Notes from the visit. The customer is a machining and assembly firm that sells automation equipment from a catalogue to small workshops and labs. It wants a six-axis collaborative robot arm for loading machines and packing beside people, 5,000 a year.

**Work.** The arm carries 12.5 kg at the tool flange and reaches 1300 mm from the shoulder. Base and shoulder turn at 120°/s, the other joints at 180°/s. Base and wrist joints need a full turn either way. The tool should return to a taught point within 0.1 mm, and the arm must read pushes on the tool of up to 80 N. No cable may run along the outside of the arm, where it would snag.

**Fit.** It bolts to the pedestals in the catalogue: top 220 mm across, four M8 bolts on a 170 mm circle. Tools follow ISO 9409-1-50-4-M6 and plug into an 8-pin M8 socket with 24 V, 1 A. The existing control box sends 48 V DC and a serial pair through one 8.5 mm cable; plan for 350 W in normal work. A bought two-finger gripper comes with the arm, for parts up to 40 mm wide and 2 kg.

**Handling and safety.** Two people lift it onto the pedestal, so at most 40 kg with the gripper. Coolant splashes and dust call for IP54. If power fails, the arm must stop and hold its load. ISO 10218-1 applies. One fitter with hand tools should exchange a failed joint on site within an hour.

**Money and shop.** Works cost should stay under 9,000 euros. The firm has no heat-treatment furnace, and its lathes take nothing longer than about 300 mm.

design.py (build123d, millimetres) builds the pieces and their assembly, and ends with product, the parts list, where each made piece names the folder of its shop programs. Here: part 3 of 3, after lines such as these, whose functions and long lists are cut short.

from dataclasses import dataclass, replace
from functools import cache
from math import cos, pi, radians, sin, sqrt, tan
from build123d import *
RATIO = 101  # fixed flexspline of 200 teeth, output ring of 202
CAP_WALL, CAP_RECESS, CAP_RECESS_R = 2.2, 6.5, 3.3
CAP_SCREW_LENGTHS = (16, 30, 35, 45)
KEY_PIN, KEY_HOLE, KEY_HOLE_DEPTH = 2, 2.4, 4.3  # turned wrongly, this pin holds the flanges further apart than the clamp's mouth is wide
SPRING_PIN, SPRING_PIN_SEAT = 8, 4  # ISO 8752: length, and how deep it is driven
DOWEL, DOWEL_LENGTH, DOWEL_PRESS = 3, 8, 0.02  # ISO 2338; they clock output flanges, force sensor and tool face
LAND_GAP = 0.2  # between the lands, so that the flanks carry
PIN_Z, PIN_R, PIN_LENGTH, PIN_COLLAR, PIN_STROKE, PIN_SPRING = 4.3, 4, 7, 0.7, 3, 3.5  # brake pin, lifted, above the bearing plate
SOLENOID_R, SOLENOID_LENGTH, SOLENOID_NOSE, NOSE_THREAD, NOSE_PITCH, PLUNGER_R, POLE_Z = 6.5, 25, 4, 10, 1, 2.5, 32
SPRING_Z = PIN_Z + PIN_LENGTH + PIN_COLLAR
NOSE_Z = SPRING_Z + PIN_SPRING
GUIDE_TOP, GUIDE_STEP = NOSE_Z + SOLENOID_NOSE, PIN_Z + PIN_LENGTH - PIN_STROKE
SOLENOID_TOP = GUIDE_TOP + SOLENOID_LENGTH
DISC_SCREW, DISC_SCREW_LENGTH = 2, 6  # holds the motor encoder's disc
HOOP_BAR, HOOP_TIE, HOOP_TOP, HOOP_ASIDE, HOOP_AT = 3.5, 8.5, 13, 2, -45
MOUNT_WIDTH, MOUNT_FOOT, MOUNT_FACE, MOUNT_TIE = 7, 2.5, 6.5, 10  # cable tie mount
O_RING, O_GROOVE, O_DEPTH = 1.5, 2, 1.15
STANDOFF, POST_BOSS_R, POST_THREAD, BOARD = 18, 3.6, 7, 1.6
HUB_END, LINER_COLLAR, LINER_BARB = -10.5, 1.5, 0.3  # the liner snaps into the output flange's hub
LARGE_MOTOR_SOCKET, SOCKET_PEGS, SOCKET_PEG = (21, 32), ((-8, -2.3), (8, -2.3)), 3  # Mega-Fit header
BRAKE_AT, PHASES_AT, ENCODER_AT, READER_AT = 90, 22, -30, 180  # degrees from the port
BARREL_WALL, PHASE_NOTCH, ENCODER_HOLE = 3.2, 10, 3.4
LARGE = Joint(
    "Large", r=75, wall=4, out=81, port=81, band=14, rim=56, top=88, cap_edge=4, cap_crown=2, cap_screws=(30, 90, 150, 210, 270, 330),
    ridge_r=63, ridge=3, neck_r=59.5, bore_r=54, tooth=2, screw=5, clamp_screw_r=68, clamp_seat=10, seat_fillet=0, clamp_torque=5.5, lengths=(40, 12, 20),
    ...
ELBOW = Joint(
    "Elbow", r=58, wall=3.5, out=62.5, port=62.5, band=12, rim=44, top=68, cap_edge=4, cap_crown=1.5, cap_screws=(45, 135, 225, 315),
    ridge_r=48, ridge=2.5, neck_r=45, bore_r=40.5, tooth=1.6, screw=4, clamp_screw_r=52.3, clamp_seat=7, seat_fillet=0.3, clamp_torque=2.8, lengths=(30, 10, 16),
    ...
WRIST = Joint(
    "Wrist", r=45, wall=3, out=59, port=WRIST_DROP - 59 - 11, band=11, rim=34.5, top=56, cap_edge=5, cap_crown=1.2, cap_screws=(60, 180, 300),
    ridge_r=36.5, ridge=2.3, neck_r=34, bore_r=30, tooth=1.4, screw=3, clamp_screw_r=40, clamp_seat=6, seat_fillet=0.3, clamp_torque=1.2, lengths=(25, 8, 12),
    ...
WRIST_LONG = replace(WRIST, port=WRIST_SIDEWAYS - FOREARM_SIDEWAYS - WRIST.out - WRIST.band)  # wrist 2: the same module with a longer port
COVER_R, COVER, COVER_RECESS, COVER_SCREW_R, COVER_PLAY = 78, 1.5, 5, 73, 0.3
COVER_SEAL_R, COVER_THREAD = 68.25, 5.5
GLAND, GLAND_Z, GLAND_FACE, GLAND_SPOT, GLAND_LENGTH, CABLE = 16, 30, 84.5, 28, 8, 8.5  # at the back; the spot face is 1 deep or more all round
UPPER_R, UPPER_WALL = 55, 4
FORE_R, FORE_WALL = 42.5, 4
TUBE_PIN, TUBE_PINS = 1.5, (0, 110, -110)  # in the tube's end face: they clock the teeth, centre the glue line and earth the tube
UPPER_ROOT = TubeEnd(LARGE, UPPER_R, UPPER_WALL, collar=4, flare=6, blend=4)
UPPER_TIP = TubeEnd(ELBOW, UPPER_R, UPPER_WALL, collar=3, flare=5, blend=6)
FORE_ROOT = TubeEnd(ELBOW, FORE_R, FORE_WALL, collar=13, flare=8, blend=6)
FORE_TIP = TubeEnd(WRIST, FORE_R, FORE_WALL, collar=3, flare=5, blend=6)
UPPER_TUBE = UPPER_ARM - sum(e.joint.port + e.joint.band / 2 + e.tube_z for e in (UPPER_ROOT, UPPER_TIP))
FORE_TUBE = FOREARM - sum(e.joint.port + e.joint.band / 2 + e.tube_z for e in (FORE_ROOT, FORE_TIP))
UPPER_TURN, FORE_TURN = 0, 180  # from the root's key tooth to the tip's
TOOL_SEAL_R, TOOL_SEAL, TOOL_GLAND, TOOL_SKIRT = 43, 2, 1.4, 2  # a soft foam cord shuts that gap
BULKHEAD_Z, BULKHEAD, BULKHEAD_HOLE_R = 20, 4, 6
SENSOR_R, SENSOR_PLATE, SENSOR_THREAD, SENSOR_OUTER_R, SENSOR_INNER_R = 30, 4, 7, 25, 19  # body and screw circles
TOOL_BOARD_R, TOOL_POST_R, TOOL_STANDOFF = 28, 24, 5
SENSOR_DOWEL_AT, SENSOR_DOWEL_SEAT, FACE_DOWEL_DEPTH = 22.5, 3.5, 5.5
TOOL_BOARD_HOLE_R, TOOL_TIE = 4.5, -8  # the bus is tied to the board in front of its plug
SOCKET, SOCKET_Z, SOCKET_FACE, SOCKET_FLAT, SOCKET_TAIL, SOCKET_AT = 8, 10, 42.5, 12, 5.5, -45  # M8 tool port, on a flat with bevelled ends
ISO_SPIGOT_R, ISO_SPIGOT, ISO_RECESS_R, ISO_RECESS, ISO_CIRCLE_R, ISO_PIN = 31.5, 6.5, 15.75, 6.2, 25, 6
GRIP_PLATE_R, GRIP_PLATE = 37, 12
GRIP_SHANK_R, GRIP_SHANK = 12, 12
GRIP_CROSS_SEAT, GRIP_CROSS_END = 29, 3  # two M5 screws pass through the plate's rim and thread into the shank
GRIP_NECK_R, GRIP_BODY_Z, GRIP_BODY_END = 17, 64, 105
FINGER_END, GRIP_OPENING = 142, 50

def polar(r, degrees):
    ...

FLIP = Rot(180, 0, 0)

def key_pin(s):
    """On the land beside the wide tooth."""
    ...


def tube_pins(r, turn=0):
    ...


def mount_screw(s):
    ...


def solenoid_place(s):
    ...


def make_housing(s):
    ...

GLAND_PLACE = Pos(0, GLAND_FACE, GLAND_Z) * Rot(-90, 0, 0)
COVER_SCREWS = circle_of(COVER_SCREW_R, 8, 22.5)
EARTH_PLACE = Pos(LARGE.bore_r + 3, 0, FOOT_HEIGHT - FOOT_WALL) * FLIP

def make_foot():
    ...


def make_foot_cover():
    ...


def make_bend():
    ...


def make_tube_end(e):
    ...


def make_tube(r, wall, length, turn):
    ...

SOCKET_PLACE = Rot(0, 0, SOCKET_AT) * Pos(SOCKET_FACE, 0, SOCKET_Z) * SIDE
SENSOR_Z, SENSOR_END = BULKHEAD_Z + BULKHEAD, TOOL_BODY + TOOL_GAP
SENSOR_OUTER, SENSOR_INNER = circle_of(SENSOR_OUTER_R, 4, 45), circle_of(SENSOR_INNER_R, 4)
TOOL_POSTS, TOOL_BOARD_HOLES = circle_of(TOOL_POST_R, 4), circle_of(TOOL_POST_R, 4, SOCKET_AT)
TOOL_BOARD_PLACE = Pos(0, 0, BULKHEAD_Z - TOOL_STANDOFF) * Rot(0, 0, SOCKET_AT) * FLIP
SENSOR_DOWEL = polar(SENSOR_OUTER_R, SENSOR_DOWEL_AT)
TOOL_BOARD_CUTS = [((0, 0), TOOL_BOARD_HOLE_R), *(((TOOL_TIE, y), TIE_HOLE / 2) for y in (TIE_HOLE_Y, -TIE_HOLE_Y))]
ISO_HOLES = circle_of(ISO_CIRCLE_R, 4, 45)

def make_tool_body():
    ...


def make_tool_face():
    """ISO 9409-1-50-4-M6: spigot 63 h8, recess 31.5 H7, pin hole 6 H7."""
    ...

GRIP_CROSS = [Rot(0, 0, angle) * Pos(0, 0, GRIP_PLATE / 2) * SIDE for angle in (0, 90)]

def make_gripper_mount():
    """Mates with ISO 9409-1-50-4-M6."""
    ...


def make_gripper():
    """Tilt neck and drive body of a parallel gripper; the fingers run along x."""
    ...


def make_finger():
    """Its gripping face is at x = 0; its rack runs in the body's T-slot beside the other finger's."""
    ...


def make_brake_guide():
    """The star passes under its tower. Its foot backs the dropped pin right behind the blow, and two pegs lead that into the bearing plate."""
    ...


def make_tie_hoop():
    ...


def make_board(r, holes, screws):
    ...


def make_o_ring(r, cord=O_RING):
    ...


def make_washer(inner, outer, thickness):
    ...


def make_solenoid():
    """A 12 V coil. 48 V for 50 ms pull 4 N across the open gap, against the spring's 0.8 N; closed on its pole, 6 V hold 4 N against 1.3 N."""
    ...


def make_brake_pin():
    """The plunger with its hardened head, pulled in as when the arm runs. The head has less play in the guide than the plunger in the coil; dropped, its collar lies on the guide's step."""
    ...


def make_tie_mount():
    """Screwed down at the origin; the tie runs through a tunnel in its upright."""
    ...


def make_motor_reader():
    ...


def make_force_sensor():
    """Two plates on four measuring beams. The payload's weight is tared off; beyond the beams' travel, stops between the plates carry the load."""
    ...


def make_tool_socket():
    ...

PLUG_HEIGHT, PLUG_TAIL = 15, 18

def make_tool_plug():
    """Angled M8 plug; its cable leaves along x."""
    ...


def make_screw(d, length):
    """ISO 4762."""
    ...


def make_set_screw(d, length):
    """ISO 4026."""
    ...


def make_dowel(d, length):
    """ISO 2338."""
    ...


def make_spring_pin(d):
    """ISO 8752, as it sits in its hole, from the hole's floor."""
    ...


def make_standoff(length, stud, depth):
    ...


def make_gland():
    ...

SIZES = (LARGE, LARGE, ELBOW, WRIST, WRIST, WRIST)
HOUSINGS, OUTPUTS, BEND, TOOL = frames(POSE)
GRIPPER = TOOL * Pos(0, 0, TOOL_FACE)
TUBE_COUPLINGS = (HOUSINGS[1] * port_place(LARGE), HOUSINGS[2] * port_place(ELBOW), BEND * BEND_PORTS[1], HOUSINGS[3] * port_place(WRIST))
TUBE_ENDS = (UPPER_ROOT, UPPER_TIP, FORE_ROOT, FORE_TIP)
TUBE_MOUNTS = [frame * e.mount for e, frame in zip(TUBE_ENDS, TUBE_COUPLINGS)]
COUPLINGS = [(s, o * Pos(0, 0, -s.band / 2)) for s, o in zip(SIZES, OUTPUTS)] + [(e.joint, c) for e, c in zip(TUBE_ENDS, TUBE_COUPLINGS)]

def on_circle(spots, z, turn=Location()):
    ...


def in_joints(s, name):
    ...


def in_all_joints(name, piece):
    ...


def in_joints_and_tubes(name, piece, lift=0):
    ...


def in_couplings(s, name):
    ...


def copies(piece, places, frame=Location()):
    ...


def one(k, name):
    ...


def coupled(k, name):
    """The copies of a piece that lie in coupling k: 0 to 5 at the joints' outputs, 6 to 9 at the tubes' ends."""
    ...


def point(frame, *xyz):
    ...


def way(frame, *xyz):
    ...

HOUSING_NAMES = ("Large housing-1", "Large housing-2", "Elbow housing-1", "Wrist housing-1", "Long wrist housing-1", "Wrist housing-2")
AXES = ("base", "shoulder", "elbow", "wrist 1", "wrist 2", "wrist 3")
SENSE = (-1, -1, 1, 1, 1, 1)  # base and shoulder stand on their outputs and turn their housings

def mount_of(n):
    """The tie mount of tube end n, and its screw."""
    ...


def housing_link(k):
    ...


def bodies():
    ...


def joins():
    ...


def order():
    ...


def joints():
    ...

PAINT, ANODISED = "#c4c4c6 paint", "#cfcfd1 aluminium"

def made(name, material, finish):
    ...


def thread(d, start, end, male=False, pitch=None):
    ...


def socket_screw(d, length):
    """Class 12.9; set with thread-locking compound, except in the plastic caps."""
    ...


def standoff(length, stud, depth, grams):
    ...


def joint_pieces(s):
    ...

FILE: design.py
def pieces():
    solenoid = f"tubular pull solenoid {2 * SOLENOID_R:g} x {SOLENOID_LENGTH}, 36 ohm, 48 V pulse, held at 1 W, plunger with a hardened head"
    gripper = "servo gripper, parallel, with motor, spring-applied holding brake and rack set, 24 V, 50 stroke, 130 N"
    listed = joint_pieces(LARGE) | joint_pieces(ELBOW) | joint_pieces(WRIST)
    for name in ("Foot", "Large housing", "Elbow housing", "Wrist housing", "Long wrist housing", "Elbow bend"):
        listed |= made(name, "aluminium A356", PAINT)  # a heat treater brings the castings to T6 (yield 185 MPa or more) before they are machined
    for name in ("Upper tube", "Forearm tube", "Upper tube root", "Upper tube tip", "Forearm root", "Forearm tip", "Tool body", "Tool face"):
        listed |= made(name, "aluminium 6061-T6", ANODISED)
    return listed | made("Foot cover", "aluminium 5052-H32", "aluminium") | made("Tool board", "FR4", "green") | {
        **made("Brake guide", "sintered steel", "blackened steel"), **made("Tie hoop", "brass C260", "tin"),
        **{name: {"bought": f"slotted spring pin ISO 8752 {d} x {SPRING_PIN}", "material": "stainless spring steel 301", "finish": "steel", "grams": 0.1} for name, d in (("Key pin", KEY_PIN), ("Tube pin", TUBE_PIN))},
        **{name: {"bought": f"ISO2338 {DOWEL}x{DOWEL_LENGTH}"} for name in ("Flange dowel", "Sensor dowel")},
        "Tie mount": {"bought": "right-angle cable tie mount for an M3 screw", "material": "PA6", "finish": "black plastic", "grams": 0.4}, "Tie mount screw": socket_screw(3, 6),
        "Disc screw": {"bought": f"ISO4026 M{DISC_SCREW}x{DISC_SCREW_LENGTH}"},
        **{f"Cap screw {length}": socket_screw(3, length) for length in CAP_SCREW_LENGTHS},
        "Solenoid screw": socket_screw(2.5, 10), "Board screw": socket_screw(3, 6), "Tool board screw": socket_screw(3, 5), "Cover screw": socket_screw(3, 6), "Earth screw": socket_screw(3, 6),
        "Sensor screw": socket_screw(4, 8), "Tool face screw": socket_screw(4, 10), "Gripper screw": socket_screw(6, 12), "Gripper cross screw": socket_screw(5, 25), "Gripper dowel": {"bought": "ISO2338 6x12"},
        "Standoff": standoff(STANDOFF, 10, 6, 3), "Tool standoff": standoff(TOOL_STANDOFF, 3.5, 4, 1),
        "Cover O-ring": {"bought": f"ORING {2 * COVER_SEAL_R - O_RING:g}x{O_RING}", "material": "rubber NBR", "finish": "black rubber", "grams": 1},
        "Tool seal": {"bought": f"closed-cell foam cord ring {2 * TOOL_SEAL_R - TOOL_SEAL} x {TOOL_SEAL}", "material": "foam", "finish": "light grey rubber", "grams": 0.3},
        "Brake solenoid": {"bought": solenoid, "material": "steel", "finish": "zinc steel", "grams": 21, "threads": [thread(NOSE_THREAD, (0, 0, GUIDE_TOP), (0, 0, NOSE_Z), True, NOSE_PITCH)]},
        "Brake pin": {"bought": solenoid, "material": "steel", "finish": "steel", "grams": 6},
        "Brake pin spring": {"bought": "compression spring, wire 0.35, outer 6.4, 4 coils, free length 11", "material": "spring steel", "finish": "steel", "grams": 0.1},
        "Motor encoder reader": {"bought": "magnetic encoder read head, surface mount, 3.3 V", "material": "FR4", "finish": "black plastic", "grams": 0.3},
        "Force sensor": {
            "bought": "six-axis force and torque sensor, measures 100 N and 15 N m beyond the tared payload, overload stops for 2000 N and 150 N m, 3.3 V, with lead", "material": "aluminium 7075-T6", "finish": "aluminium", "grams": 70,
            "threads": [thread(4, (x, y, SENSOR_Z), (x, y, SENSOR_Z + SENSOR_PLATE)) for x, y in SENSOR_OUTER],
        },
        "Tool socket": {
            "bought": "M8 panel socket, 8 pins, with leads", "material": "brass", "finish": "nickel", "grams": 6,
            "threads": [thread(SOCKET, (0, 0, 0), (0, 0, -SOCKET_TAIL), True, 1), thread(SOCKET, (0, 0, 2), (0, 0, 8), True, 1)],
        },
        "Tool plug": {"bought": "M8 plug, 8 pins, angled", "material": "TPU", "finish": "black plastic", "grams": 8, "threads": [thread(SOCKET, (0, 0, 2.5), (0, 0, 8), pitch=1)]},
        "Cable gland": {"bought": "EMC cable gland M16 x 1.5 for 5 to 10 mm cable, with an O-ring under its hexagon and a contact spring for the screen", "material": "brass", "finish": "black paint", "grams": 22, "threads": [thread(GLAND, (0, 0, 0), (0, 0, -GLAND_LENGTH), True, 1.5)]},
        "Gripper mount": {"bought": "gripper mounting plate for ISO 9409-1-50-4-M6", "material": "aluminium", "finish": "#353537 paint", "grams": 120},
        "Gripper": {"bought": gripper, "material": "aluminium", "finish": "#353537 paint", "grams": 680, "threads": [thread(5, point(place, 0, 0, GRIP_SHANK_R), point(place, 0, 0, GRIP_CROSS_END)) for place in GRIP_CROSS]},
        "Gripper finger": {"bought": gripper, "material": "aluminium", "finish": "#808285 paint", "grams": 30},
    }


# ================================================================ wiring
VOLTS, BRAKE_AMPS = 48, 0.17
TOOL_SOCKETS = {"bus": (-20, 0), "port": (13, 0), "sensor": (0, 18)}  # on the tool board
TOOL_PORT = (("TOOL_A", "white", 0.05), ("TOOL_B", "brown", 0.05), ("DI1", "green", 0.01), ("DI0", "yellow", 0.01), ("+24V", "grey", 1), ("DO1", "pink", 0.1), ("DO0", "blue", 0.1), ("GND", "red", 1))
BUS_WIRES = ((16, 7.3), (18, 6), (18, 4), (20, 3), (22, 2), (22, 1.5), (24, 0.7))  # gauge and amps, into each joint and the tool
OVER_HOOP, OVER_MOUNT = (65, 65, 44, 39, 39, 39), (75, 75, 60, 55, 55, 55)  # in each joint, from the two ties to their plugs
BUS_R = 1.7  # of the bundle
ON_MOUNT = (MOUNT_FACE + BUS_R, 0, MOUNT_TIE)
LEADS = {"Large": (16, 12, 115, 34, 72, 95), "Elbow": (18, 8.5, 90, 30, 55, 85), "Wrist": (22, 3, 85, 26, 47, 80)}  # motor's gauge and amps; lengths for motor, brake and encoder
STRIP_PLACE = GLAND_PLACE * Pos(0, 0, -28)


def sockets(s):
    """Where the plugs stand on a drive board."""
    return {"port": (s.board_r - 15 - (s is LARGE) * 3, -2), "shaft": (0, -s.liner_r - 14 - (s is LARGE) * 5), "motor": LARGE_MOTOR_SOCKET if s is LARGE else polar(s.board_r - 14, 50), "brake": (-0.38 * s.board_r, 0.68 * s.board_r), "encoder": polar(s.board_r - 12, -48)}


def end_on(copy, by, frame, xyz, out, **more):
    return {"on": copy, "by": by, "at": point(frame, *xyz), "out": way(frame, *out), **more}


def plug(k, ref, **more):
    return {"board": one(k, "drive board"), "ref": ref, **more}


def tool_plug(ref, *out, **more):
    return {"board": "Tool board-1", "ref": ref, "out": way(TOOL * TOOL_BOARD_PLACE, *out), **more}


def under_cap(s):
    return s.out + s.top - s.cap_crown - CAP_WALL - s.r / 16


def tie(copy, frame, xyz, along=(0, 0, 1), **more):
    return {"tie": copy, "at": point(frame, *xyz), "along": way(frame, *along), **more}


def hoop_tie(k, coupling=None):
    """Put on once the wires have come up the shaft and that coupling is closed."""
    return tie(one(k, "Tie hoop"), HOUSINGS[k], (0, 0, SIZES[k].board_z + BOARD + HOOP_TIE), after=clamped(coupling or k))


def mount_tie(k):
    return tie(one(k, "Tie mount"), HOUSINGS[k] * Pos(*mount_screw(SIZES[k]), SIZES[k].plate_top), ON_MOUNT)


def tube_tie(n):
    """Threaded and cut from the tube's open mouth."""
    return tie(mount_of(n)[0], TUBE_MOUNTS[n], ON_MOUNT)


def to_hoop(k, end):
    return [end, OVER_HOOP[k], point(HOUSINGS[k], 0, sockets(SIZES[k])["shaft"][1] / 2, under_cap(SIZES[k])), "hoop"]


def to_mount(k, end, hold="mount"):
    s, (x, y) = SIZES[k], sockets(SIZES[k])["port"]
    gap = s.board_r + 2 * BUS_R
    return [end, OVER_MOUNT[k], point(HOUSINGS[k], (x + gap) / 2, y, under_cap(s) - 1), point(HOUSINGS[k], gap, 0, s.board_z + 12), hold]


def down_the_shaft(k):
    return [point(HOUSINGS[k], 0, 0, z) for z in (SIZES[k].gear_back, HUB_END + 2)]


def bus_wires(k):
    """Fine-stranded wires, which lie loose between the two ties of a joint and bear its full turn each way over that length."""
    gauge, amps = BUS_WIRES[k]
    cores = (({0: "+48V", 6: "+48V_ON"}.get(k, "+48V_ON>+48V"), gauge, "red", amps), ("GND", gauge, "black", amps), ("BUS_A", 24, "white", 0.05), ("BUS_B", 24, "blue", 0.05))
    return [[net, f"in.{pin}", f"out.{pin}", f"AWG{size} PTFE flex {colour}", load] for pin, (net, size, colour, load) in enumerate(cores, 1)]


def sensor_wires(clock, data):
    return [[net, f"unit.{pin}", f"board.{pin}", f"AWG30 PTFE {colour}", 0.05] for pin, (net, colour) in enumerate((("+3V3", "red"), ("GND", "black"), (clock, "yellow"), (data, "green")), 1)]


def lead(name, after, unit, board, length, points, wires):
    return {"name": name, "after": after, "ends": {"unit": unit, "board": board}, "runs": [["unit", length, *points, "board"]], "wires": wires}


def joint_leads(k):
    """The leads of motor and output encoder rise past the board's edge and bow over into their sockets; the solenoid stands beside its own."""
    s, frame, axis, after = SIZES[k], HOUSINGS[k], AXES[k].capitalize(), one(k, "Board screw")
    gauge, amps, *lengths = LEADS[s.name]

    def bow(angle, socket, height):
        edge = Vector(polar((s.board_r + s.r - s.wall) / 2, angle))
        middle = (edge + Vector(sockets(s)[socket])) / 2
        return [point(frame, edge.X, edge.Y, s.board_z), point(frame, middle.X, middle.Y, s.board_z + height)]

    motor = end_on(one(k, "winding"), "lead", frame * Rot(0, 0, PHASES_AT), (s.stator_r - 2.5, 0, s.stack_z + s.stack + s.overhang / 2), (1, 0, 0), row=way(frame, *polar(1, PHASES_AT + 90)))
    brake = end_on(one(k, "Brake solenoid"), "lead", frame * solenoid_place(s), (0, SOLENOID_R, SOLENOID_TOP - 6), (0, 1, 0))
    encoder = end_on(one(k, "output encoder reader"), "lead", frame * Rot(0, 0, ENCODER_AT), (s.gear_screw_r, 0, s.gear_front), (0, 0, 1))
    phases = [[net, f"unit.{pin}", f"board.{pin}", f"AWG{gauge} silicone {colour}", amps] for pin, (net, colour) in enumerate(zip("UVW", ("brown", "black", "grey")), 1)]
    return [
        lead(f"{axis} motor", one(k, "winding"), motor, plug(k, "J3", after=after), lengths[0], bow(PHASES_AT, "motor", 26 + 13 * (s is LARGE)), phases),
        lead(f"{axis} brake", after, brake, plug(k, "J4"), lengths[1], [], [["+48V", "unit.1", "board.1", "AWG26 PTFE red", BRAKE_AMPS], ["BRAKE", "unit.2", "board.2", "AWG26 PTFE black", BRAKE_AMPS]]),
        lead(f"{axis} encoder", after, encoder, plug(k, "J5", fitted_in_place=True), lengths[2], [point(frame, *polar(s.gear_screw_r, ENCODER_AT), s.web_z + 2), "dab", lengths[3], *bow(ENCODER_AT - 6, "encoder", 18)], sensor_wires("OUT_CLK", "OUT_DATA"))
        | {"holds": {"dab": {"by": "glue", "on": HOUSING_NAMES[k], "at": point(frame, *polar(s.stator_r + BARREL_WALL + 1, ENCODER_AT + 4), (s.web_z + s.plate_z) / 2 + 2), "along": way(frame, 0, 0, 1)}}},
    ]


def clamped(k):
    return coupled(k, "clamp screw")[0]


def bus_link(k, name, after, start, end, holds, *runs):
    return {"name": name, "after": after, "ends": {"in": start | {"keyed": "blue label: onward"}, "out": end | {"keyed": "red label: feed"}}, "holds": holds, "runs": list(runs), "wires": bus_wires(k)}


def in_tube(length, *points):
    return {"via": ["root", length, *points, "tip"], "cover": "braid"}


def base_cable():  # the 6 m to the control box end just outside the gland
    inward = way(GLAND_PLACE, 0, 0, -1)
    cores = [["+48V", "red", BUS_WIRES[0][1]], ["GND", "black", BUS_WIRES[0][1]], ["BUS_A", "white 0.25 mm2", 0.05], ["BUS_B", "blue 0.25 mm2", 0.05], ["PE", "green-yellow", 0]]
    return {
        "name": "Base cable", "after": clamped(0),
        "ends": {
            "box": {"by": "open", "at": point(GLAND_PLACE, 0, 0, 40), "out": inward}, "in": {"by": "strip", "at": point(STRIP_PLACE, 0, 0, 0), "along": inward}, "out": plug(0, "J2", fitted_in_place=True, keyed="red label: feed"),
            "earth": end_on("Earth screw-1", "ring M3", EARTH_PLACE, (0, 0, 0), (*polar(1, -110), 0), row=[0, 0, -1]),
        },
        "holds": {"gland": {"by": "Cable gland-1", "at": point(GLAND_PLACE, 0, 0, 6), "along": inward}, "hoop": hoop_tie(0)},
        "runs": [["box", 34, "gland", 34, "in"], ["in", 255, [0, 12, GLAND_Z + 14], *down_the_shaft(0)[::-1], "hoop"], to_hoop(0, "out"), ["in", 100, [20, 36, GLAND_Z + 20], "earth"]],
        "cables": [{"kind": "5x1.5 screened cable", "d": CABLE, "from": "box", "to": "in", "cores": [[net, str(pin), str(pin), *rest] for pin, (net, *rest) in enumerate(cores, 1)]}],
        "wires": [*bus_wires(0), ["PE", "in.5", "earth.1", "1.5 mm2 green-yellow"]],
    }


def harnesses():
    socket, board = TOOL * SOCKET_PLACE, TOOL * TOOL_BOARD_PLACE
    tubes = [point(frame, -e.ledge_r / 3, e.ledge_r / 3, -e.joint.band) for e, frame in zip(TUBE_ENDS, TUBE_COUPLINGS)]
    through_bend = point(BEND * Pos(ELBOW.port, 0, ELBOW.port) * Rot(0, 45, 0), 0, 0, -ELBOW.port)
    return [
        base_cable(),
        bus_link(
            1, "Shoulder bus", one(0, "Board screw"), plug(0, "J1"), plug(1, "J2", after=clamped(1)), {"mount": mount_tie(0), "hoop": hoop_tie(1)},
            to_mount(0, "in"), ["mount", 195, *down_the_shaft(1)[::-1], "hoop"], to_hoop(1, "out"),
        ),
        bus_link(
            2, "Upper arm bus", "@tube end 2", plug(1, "J1", after=clamped(6)), plug(2, "J1", after=clamped(7), amps=8.5), {"mount": mount_tie(1), "root": tube_tie(0), "tip": tube_tie(1), "elbow": mount_tie(2)},
            to_mount(1, "in"), ["mount", 110, tubes[0], "root"], in_tube(450, point(TUBE_COUPLINGS[0], -UPPER_R / 3, 0, UPPER_ROOT.tube_z + UPPER_TUBE / 2)), ["tip", 90, tubes[1], "elbow"], to_mount(2, "out", "elbow"),
        ),
        bus_link(
            3, "Forearm bus", "@tube end 4", plug(2, "J2", after=clamped(8)), plug(3, "J1", after=clamped(9)), {"hoop": hoop_tie(2, 8), "root": tube_tie(2), "tip": tube_tie(3), "mount": mount_tie(3)},
            to_hoop(2, "in"), ["hoop", 262, *down_the_shaft(2), through_bend, "root"], in_tube(436), ["tip", 62, tubes[3], "mount"], to_mount(3, "out"),
        ),
        *(bus_link(
            k + 1, name, one(k + 1, "Board screw"), plug(k, "J2", after=clamped(k)), plug(k + 1, "J1"), {"hoop": hoop_tie(k), "mount": mount_tie(k + 1)},
            to_hoop(k, "in"), ["hoop", length, *down_the_shaft(k), "mount"], to_mount(k + 1, "out"),
        ) for k, name, length in ((3, "Wrist 2 bus", 150), (4, "Wrist 3 bus", 135))),
        bus_link(
            6, "Tool bus", "Tool board screw-1", plug(5, "J2", after=clamped(5)), tool_plug("J1", 1, 0, 0, amps=3), {"hoop": hoop_tie(5), "board": tie("Tool board-1", board, (TOOL_TIE, 0, BOARD + 2.8), (1, 0, 0))},
            to_hoop(5, "in"), ["hoop", 127, *down_the_shaft(5), "board", 3.5, "out"],
        ),
        *(harness for k in range(6) for harness in joint_leads(k)),
        lead("Force sensor", "Tool board screw-1", end_on("Force sensor-1", "lead", board, (0, 1, -TOOL_STANDOFF - BULKHEAD), (0, 0, 1)), tool_plug("J3", 0, -1, 0), 22, [point(board, 0, 2.5, BOARD + 1)], sensor_wires("FT_CLK", "FT_DATA")),
        lead(
            "Tool port", "Tool board screw-1", end_on("Tool socket-1", "lead", socket, (0, 0, -SOCKET_TAIL), (0, 0, -1), pitch=0.9, row=way(socket, 0, 1, 0)), tool_plug("J2", 1, 0, 0, fitted_in_place=True), 19, [],
            [[net, f"unit.{pin}", f"board.{pin}", f"AWG28 PTFE {colour}", amps] for pin, (net, colour, amps) in enumerate(TOOL_PORT, 1)],
        ),
        {
            "name": "Gripper cable",
            "ends": {"plug": end_on("Tool socket-1", "M8 8", socket, (PLUG_TAIL, 0, PLUG_HEIGHT), (1, 0, 0), drawn="Tool plug-1"), "gripper": end_on("Gripper-1", "mould", GRIPPER * Rot(0, 0, SOCKET_AT), (GRIP_NECK_R - 1, 0, 52.5), (1, 0, 0))},
            "runs": [["plug", 95, "gripper"]], "cables": [{"kind": "8x0.14 sensor cable", "d": 4.8, "from": "plug", "to": "gripper", "amps": 1}],
        },
    ]


if __name__ == "__main__":
    assembly = Compound(children=[
        make_foot(),  # Foot-1
        Pos(0, 0, COVER_RECESS - COVER) * make_foot_cover(),  # Foot cover-1
        Pos(0, 0, COVER_RECESS + O_DEPTH / 2) * make_o_ring(COVER_SEAL_R),  # Cover O-ring-1
        *copies(make_screw(3, 6), on_circle(COVER_SCREWS, COVER_RECESS - COVER, FLIP)),  # Cover screw
        GLAND_PLACE * make_gland(),  # Cable gland-1
        EARTH_PLACE * Pos(0, 0, 0.8) * make_screw(3, 6),  # Earth screw-1
        *copies(make_housing(LARGE), HOUSINGS[:2]),  # Large housing
        HOUSINGS[2] * make_housing(ELBOW),  # Elbow housing-1
        *copies(make_housing(WRIST), HOUSINGS[3::2]),  # Wrist housing
        HOUSINGS[4] * make_housing(WRIST_LONG),  # Long wrist housing-1
        TUBE_COUPLINGS[0] * make_tube_end(UPPER_ROOT),  # Upper tube root-1
        TUBE_COUPLINGS[0] * Pos(0, 0, UPPER_ROOT.tube_z) * make_tube(UPPER_R, UPPER_WALL, UPPER_TUBE, UPPER_TURN),  # Upper tube-1
        TUBE_COUPLINGS[1] * make_tube_end(UPPER_TIP),  # Upper tube tip-1
        BEND * make_bend(),  # Elbow bend-1
        TUBE_COUPLINGS[2] * make_tube_end(FORE_ROOT),  # Forearm root-1
        TUBE_COUPLINGS[2] * Pos(0, 0, FORE_ROOT.tube_z) * make_tube(FORE_R, FORE_WALL, FORE_TUBE, FORE_TURN),  # Forearm tube-1
        TUBE_COUPLINGS[3] * make_tube_end(FORE_TIP),  # Forearm tip-1
        *copies(make_spring_pin(TUBE_PIN), [frame * place for e, frame in zip(TUBE_ENDS, TUBE_COUPLINGS) for place in on_circle(tube_pins(e.tube_r), e.tube_z - SPRING_PIN_SEAT)]),  # Tube pin
        *copies(make_spring_pin(KEY_PIN), [frame * Pos(*key_pin(s), LAND_GAP / 2 + SPRING_PIN_SEAT) * FLIP for s, frame in COUPLINGS]),  # Key pin
        *in_joints(LARGE, "cap"),  # Large cap
        *in_joints(LARGE, "gasket"),  # Large gasket
        *in_joints(LARGE, "slide ring"),  # Large slide ring
        *in_joints(LARGE, "outer ring"),  # Large outer ring
        *in_joints(LARGE, "crossed rollers"),  # Large crossed rollers
        *in_joints(LARGE, "flexspline"),  # Large flexspline
        *in_joints(LARGE, "gear screw"),  # Large gear screw
        *in_joints(LARGE, "gear O-ring"),  # Large gear O-ring
        *in_joints(LARGE, "motor seal"),  # Large motor seal
        *in_joints(LARGE, "stator"),  # Large stator
        *in_joints(LARGE, "winding"),  # Large winding
        *in_joints(LARGE, "bearing plate"),  # Large bearing plate
        *in_joints(LARGE, "rear bearing"),  # Large rear bearing
        *in_joints(LARGE, "preload spring"),  # Large preload spring
        *in_joints(LARGE, "bore retaining ring"),  # Large bore retaining ring
        *in_joints(LARGE, "shaft retaining ring"),  # Large shaft retaining ring
        *in_joints(LARGE, "main seal"),  # Large main seal
        *in_joints(LARGE, "liner bush"),  # Large liner bush
        *in_joints(LARGE, "drive board"),  # Large drive board
        *in_joints(LARGE, "output encoder reader"),  # Large output encoder reader
        *in_joints(LARGE, "output ring"),  # Large output ring
        *in_joints(LARGE, "output encoder ring"),  # Large output encoder ring
        *in_joints(LARGE, "output flange"),  # Large output flange
        *in_joints(LARGE, "flange screw"),  # Large flange screw
        *in_joints(LARGE, "flange O-ring"),  # Large flange O-ring
        *in_joints(LARGE, "front bearing"),  # Large front bearing
        *in_joints(LARGE, "front seal"),  # Large front seal
        *in_joints(LARGE, "liner"),  # Large liner
        *in_joints(LARGE, "shaft"),  # Large shaft
        *in_joints(LARGE, "wave generator"),  # Large wave generator
        *in_joints(LARGE, "rotor"),  # Large rotor
        *in_joints(LARGE, "bearing inner ring"),  # Large bearing inner ring
        *in_joints(LARGE, "drive washer"),  # Large drive washer
        *in_joints(LARGE, "friction washer"),  # Large friction washer
        *in_joints(LARGE, "brake star"),  # Large brake star
        *in_joints(LARGE, "brake spring"),  # Large brake spring
        *in_joints(LARGE, "circlip"),  # Large circlip
        *in_joints(LARGE, "motor encoder disc"),  # Large motor encoder disc
        *in_couplings(LARGE, "clamp half"),  # Large clamp half
        *in_couplings(LARGE, "tapped clamp half"),  # Large tapped clamp half
        *in_couplings(LARGE, "clamp screw"),  # Large clamp screw
        *in_couplings(LARGE, "seam band"),  # Large seam band
        *in_couplings(LARGE, "fixed band"),  # Large fixed band
        *in_joints(ELBOW, "cap"),  # Elbow cap
        *in_joints(ELBOW, "gasket"),  # Elbow gasket
        *in_joints(ELBOW, "slide ring"),  # Elbow slide ring
        *in_joints(ELBOW, "outer ring"),  # Elbow outer ring
        *in_joints(ELBOW, "crossed rollers"),  # Elbow crossed rollers
        *in_joints(ELBOW, "flexspline"),  # Elbow flexspline
        *in_joints(ELBOW, "gear screw"),  # Elbow gear screw
        *in_joints(ELBOW, "gear O-ring"),  # Elbow gear O-ring
        *in_joints(ELBOW, "motor seal"),  # Elbow motor seal
        *in_joints(ELBOW, "stator"),  # Elbow stator
        *in_joints(ELBOW, "winding"),  # Elbow winding
        *in_joints(ELBOW, "bearing plate"),  # Elbow bearing plate
        *in_joints(ELBOW, "rear bearing"),  # Elbow rear bearing
        *in_joints(ELBOW, "preload spring"),  # Elbow preload spring
        *in_joints(ELBOW, "bore retaining ring"),  # Elbow bore retaining ring
        *in_joints(ELBOW, "shaft retaining ring"),  # Elbow shaft retaining ring
        *in_joints(ELBOW, "main seal"),  # Elbow main seal
        *in_joints(ELBOW, "liner bush"),  # Elbow liner bush
        *in_joints(ELBOW, "drive board"),  # Elbow drive board
        *in_joints(ELBOW, "output encoder reader"),  # Elbow output encoder reader
        *in_joints(ELBOW, "output ring"),  # Elbow output ring
        *in_joints(ELBOW, "output encoder ring"),  # Elbow output encoder ring
        *in_joints(ELBOW, "output flange"),  # Elbow output flange
        *in_joints(ELBOW, "flange screw"),  # Elbow flange screw
        *in_joints(ELBOW, "flange O-ring"),  # Elbow flange O-ring
        *in_joints(ELBOW, "front bearing"),  # Elbow front bearing
        *in_joints(ELBOW, "front seal"),  # Elbow front seal
        *in_joints(ELBOW, "liner"),  # Elbow liner
        *in_joints(ELBOW, "shaft"),  # Elbow shaft
        *in_joints(ELBOW, "wave generator"),  # Elbow wave generator
        *in_joints(ELBOW, "rotor"),  # Elbow rotor
        *in_joints(ELBOW, "bearing inner ring"),  # Elbow bearing inner ring
        *in_joints(ELBOW, "drive washer"),  # Elbow drive washer
        *in_joints(ELBOW, "friction washer"),  # Elbow friction washer
        *in_joints(ELBOW, "brake star"),  # Elbow brake star
        *in_joints(ELBOW, "brake spring"),  # Elbow brake spring
        *in_joints(ELBOW, "circlip"),  # Elbow circlip
        *in_joints(ELBOW, "motor encoder disc"),  # Elbow motor encoder disc
        *in_couplings(ELBOW, "clamp half"),  # Elbow clamp half
        *in_couplings(ELBOW, "tapped clamp half"),  # Elbow tapped clamp half
        *in_couplings(ELBOW, "clamp screw"),  # Elbow clamp screw
        *in_couplings(ELBOW, "seam band"),  # Elbow seam band
        *in_couplings(ELBOW, "fixed band"),  # Elbow fixed band
        *in_joints(WRIST, "cap"),  # Wrist cap
        *in_joints(WRIST, "gasket"),  # Wrist gasket
        *in_joints(WRIST, "slide ring"),  # Wrist slide ring
        *in_joints(WRIST, "outer ring"),  # Wrist outer ring
        *in_joints(WRIST, "crossed rollers"),  # Wrist crossed rollers
        *in_joints(WRIST, "flexspline"),  # Wrist flexspline
        *in_joints(WRIST, "gear screw"),  # Wrist gear screw
        *in_joints(WRIST, "gear O-ring"),  # Wrist gear O-ring
        *in_joints(WRIST, "motor seal"),  # Wrist motor seal
        *in_joints(WRIST, "stator"),  # Wrist stator
        *in_joints(WRIST, "winding"),  # Wrist winding
        *in_joints(WRIST, "bearing plate"),  # Wrist bearing plate
        *in_joints(WRIST, "rear bearing"),  # Wrist rear bearing
        *in_joints(WRIST, "preload spring"),  # Wrist preload spring
        *in_joints(WRIST, "bore retaining ring"),  # Wrist bore retaining ring
        *in_joints(WRIST, "shaft retaining ring"),  # Wrist shaft retaining ring
        *in_joints(WRIST, "main seal"),  # Wrist main seal
        *in_joints(WRIST, "liner bush"),  # Wrist liner bush
        *in_joints(WRIST, "drive board"),  # Wrist drive board
        *in_joints(WRIST, "output encoder reader"),  # Wrist output encoder reader
        *in_joints(WRIST, "output ring"),  # Wrist output ring
        *in_joints(WRIST, "output encoder ring"),  # Wrist output encoder ring
        *in_joints(WRIST, "output flange"),  # Wrist output flange
        *in_joints(WRIST, "flange screw"),  # Wrist flange screw
        *in_joints(WRIST, "flange O-ring"),  # Wrist flange O-ring
        *in_joints(WRIST, "front bearing"),  # Wrist front bearing
        *in_joints(WRIST, "front seal"),  # Wrist front seal
        *in_joints(WRIST, "liner"),  # Wrist liner
        *in_joints(WRIST, "shaft"),  # Wrist shaft
        *in_joints(WRIST, "wave generator"),  # Wrist wave generator
        *in_joints(WRIST, "rotor"),  # Wrist rotor
        *in_joints(WRIST, "bearing inner ring"),  # Wrist bearing inner ring
        *in_joints(WRIST, "drive washer"),  # Wrist drive washer
        *in_joints(WRIST, "friction washer"),  # Wrist friction washer
        *in_joints(WRIST, "brake star"),  # Wrist brake star
        *in_joints(WRIST, "brake spring"),  # Wrist brake spring
        *in_joints(WRIST, "circlip"),  # Wrist circlip
        *in_joints(WRIST, "motor encoder disc"),  # Wrist motor encoder disc
        *in_couplings(WRIST, "clamp half"),  # Wrist clamp half
        *in_couplings(WRIST, "tapped clamp half"),  # Wrist tapped clamp half
        *in_couplings(WRIST, "clamp screw"),  # Wrist clamp screw
        *in_couplings(WRIST, "seam band"),  # Wrist seam band
        *in_couplings(WRIST, "fixed band"),  # Wrist fixed band
        *in_all_joints("Flange dowel", make_dowel(DOWEL, DOWEL_LENGTH)),  # Flange dowel
        *in_all_joints("Disc screw", make_set_screw(DISC_SCREW, DISC_SCREW_LENGTH)),  # Disc screw
        *in_all_joints("Tie hoop", make_tie_hoop()),  # Tie hoop
        *in_joints_and_tubes("Tie mount", make_tie_mount()),  # Tie mount
        *in_joints_and_tubes("Tie mount screw", make_screw(3, 6), MOUNT_FOOT),  # Tie mount screw
        *in_all_joints("Brake guide", make_brake_guide()),  # Brake guide
        *in_all_joints("Brake solenoid", make_solenoid()),  # Brake solenoid
        *in_all_joints("Brake pin", make_brake_pin()),  # Brake pin
        *in_all_joints("Brake pin spring", make_washer(2.85, 3.2, PIN_SPRING)),  # Brake pin spring
        *in_all_joints("Solenoid screw", make_screw(2.5, 10)),  # Solenoid screw
        *in_all_joints("Standoff", make_standoff(STANDOFF, 10, 6)),  # Standoff
        *in_all_joints("Board screw", make_screw(3, 6)),  # Board screw
        *in_all_joints("Motor encoder reader", make_motor_reader()),  # Motor encoder reader
        *in_all_joints("Cap screw 16", make_screw(3, 16)),  # Cap screw 16
        *in_all_joints("Cap screw 30", make_screw(3, 30)),  # Cap screw 30
        *in_all_joints("Cap screw 35", make_screw(3, 35)),  # Cap screw 35
        *in_all_joints("Cap screw 45", make_screw(3, 45)),  # Cap screw 45
        TOOL * make_tool_body(),  # Tool body-1
        TOOL * make_force_sensor(),  # Force sensor-1
        *copies(make_dowel(DOWEL, DOWEL_LENGTH), [Pos(*SENSOR_DOWEL, z) for z in (SENSOR_Z + SENSOR_DOWEL_SEAT - DOWEL_LENGTH, SENSOR_END - SENSOR_DOWEL_SEAT)], TOOL),  # Sensor dowel
        TOOL * make_tool_face(),  # Tool face-1
        TOOL * Pos(0, 0, SENSOR_END - TOOL_GLAND / 2) * make_o_ring(TOOL_SEAL_R, TOOL_SEAL),  # Tool seal-1
        *copies(make_screw(4, 8), on_circle(SENSOR_OUTER, BULKHEAD_Z, FLIP), TOOL),  # Sensor screw
        *copies(make_screw(4, 10), on_circle(SENSOR_INNER, SENSOR_END - SENSOR_PLATE, FLIP), TOOL),  # Tool face screw
        *copies(make_standoff(TOOL_STANDOFF, 3.5, 4), on_circle(TOOL_POSTS, BULKHEAD_Z, FLIP), TOOL),  # Tool standoff
        TOOL * TOOL_BOARD_PLACE * make_board(TOOL_BOARD_R, TOOL_BOARD_CUTS, TOOL_BOARD_HOLES),  # Tool board-1
        *copies(make_screw(3, 5), on_circle(TOOL_POSTS, BULKHEAD_Z - TOOL_STANDOFF - BOARD, FLIP), TOOL),  # Tool board screw
        TOOL * SOCKET_PLACE * make_tool_socket(),  # Tool socket-1
        TOOL * SOCKET_PLACE * make_tool_plug(),  # Tool plug-1
        GRIPPER * make_gripper_mount(),  # Gripper mount-1
        GRIPPER * Pos(0, -ISO_CIRCLE_R, -6) * make_dowel(ISO_PIN, 12),  # Gripper dowel-1
        *copies(make_screw(6, 12), on_circle(ISO_HOLES, GRIP_PLATE - 7), GRIPPER),  # Gripper screw
        *copies(make_screw(5, 25), [place * Pos(0, 0, GRIP_CROSS_SEAT) for place in GRIP_CROSS], GRIPPER),  # Gripper cross screw
        GRIPPER * make_gripper(),  # Gripper-1
        *copies(make_finger(), [Rot(0, 0, turn) * Pos(GRIP_OPENING / 2, 0, GRIP_BODY_END) for turn in (0, 180)], GRIPPER),  # Gripper finger
    ])

    product = {
        "name": "Six-axis collaborative robot arm",
        "yearly": 5000,
        "pieces": pieces(),
        "bodies": bodies(),
        "joins": joins(),
        "joints": joints(),
        "couples": [
            *({"follows": f"{axis} rotor", "drive": axis, "ratio": SENSE[k] * RATIO, "between": [one(k, "wave generator"), one(k, "output ring")], "unit": True} for k, axis in enumerate(AXES)),
            {"follows": "left finger", "drive": "right finger", "ratio": 1, "between": ["Gripper finger-2", "Gripper finger-1"], "unit": True},  # a pinion in the gripper lies between the two racks
        ],
        "springs": [
            {"copy": one(k, "Brake pin spring"), "from": [housing_link(k), point(frame, 0, 0, NOSE_Z)], "to": [f"{AXES[k]} pin", point(frame, 0, 0, SPRING_Z)]}
            for k, frame in enumerate(housing * solenoid_place(s) for housing, s in zip(HOUSINGS, SIZES))
        ],

        # Rated is the gear's torque for its full life at speed. Stretched out with the full payload, shoulder and elbow work between rated and peak:
        # the controller then lowers the acceleration, and limits the time by the phase currents and the board's temperature.
        # At these two joints both processors also cap the speed at which a load sinks, below the speed given here; measured stops must set the cap's value.
        "drives": [
            *({"joint": axis, "by": [one(k, "stator"), one(k, "rotor")], "rated": s.rated, "peak": s.peak, "speed": s.speed, "brake": True} for k, (axis, s) in enumerate(zip(AXES, SIZES))),
            {"joint": "right finger", "by": ["Gripper-1", "Gripper finger-1"], "rated": 130, "peak": 185, "speed": 75, "brake": True},
        ],
        "tools": [{"on": "Tool face-1", "at": point(GRIPPER, 0, 0, 0), "payload_kg": 12.5}],  # at the flange; the small gripper itself holds about 3 kg
        # 48 V, 7.3 A (13 A for seconds): from the control box through the base cable, then from board to board beside the RS-485 pair.
        # The control box fuses the base cable, and F1 on each drive board the wires that go on from it; the tool board has a 1 A fuse of its own.
        # At elbow and wrists the bus comes in on a Micro-Fit (J1) and goes on from a Nano-Fit (J2); neither plug mates with the other's socket.
        # The 48 V is PELV. GND meets earth at one point only, in the control box, and is insulated from the frame all along the arm, so no working
        # current crosses a bearing or runs in the earth wire, and a broken GND wire stops the arm. Earth wire and screen end on the foot.
        # At one screw of each board, 10 nF lead the motor's switching noise from the housing back to GND, and 1 Mohm drains static charge.
        # Two converters on each drive board make 12 V, 0.05 A for its gate drivers and 3.3 V, 0.15 A for its processors and encoders.
        # Its three half bridges feed the motor (J3, motor lead) from 408, 272 or 68 uF. Q7 and Q8 in series lift the brake pin (J4, brake lead;
        # 1.3 A for 50 ms, then chopped to 0.17 A); U12 drives their gates from the 12 V, with one channel for each processor.
        # The output encoder comes in on J5 (encoder lead) to the second processor, and the motor encoder's read head is soldered on.
        # The tool board makes 24 V, 1 A for the gripper (J2, tool port, gripper cable) and 3.3 V for the force sensor (J3); a resettable
        # 1.5 A fuse (F2) guards the port's wires and contacts. Each RS-485 pair has a suppressor at its socket. There is no fan.
        # The stop button is on the pendant (category 1): the drives brake into the control box's shunt, which lies on the arm's side of its two
        # contactors; then the pins drop and the contactors cut the 48 V. If the bus falls silent, the processors disagree, the rail passes 54 V
        # or the thermistor at the bridges 85 C, each processor opens its brake transistor, the first stops switching and the second turns off
        # the gates' 12 V. Capacitors and suppressor diode take what is left in the windings.
        "harnesses": harnesses(),
        "order": order(),
        "show": [
            {"move": {"base": -20, "shoulder": 45, "elbow": 30, "wrist 1": 67.5, "wrist 2": 38, "wrist 3": 60}, "seconds": 1.1},
            {"move": {"shoulder": 65, "elbow": 35, "wrist 1": 92.5}, "seconds": 0.6},
            {"move": {"right finger": 20}, "seconds": 0.4},
            {"move": {"base": 45, "shoulder": 40, "elbow": 25, "wrist 1": 57.5, "wrist 3": -125}, "seconds": 1.3},
            {"move": {"base": 110, "shoulder": 72, "elbow": 23, "wrist 1": 87.5, "wrist 3": -310}, "seconds": 1.3},
            {"move": {"right finger": 0}, "seconds": 0.4},
            {"move": dict.fromkeys(AXES, 0), "seconds": 2},
        ],
        "stands": False,
        "mounted": ["Foot-1"],
        "spec": {"grams": 33300 + 890, "volts": 48, "watts": 350, "ip": 54, "mates": [["Foot-1", "PCD 170"], ["Tool face-1", "PCD 50"]]},  # the arm and its gripper
    }
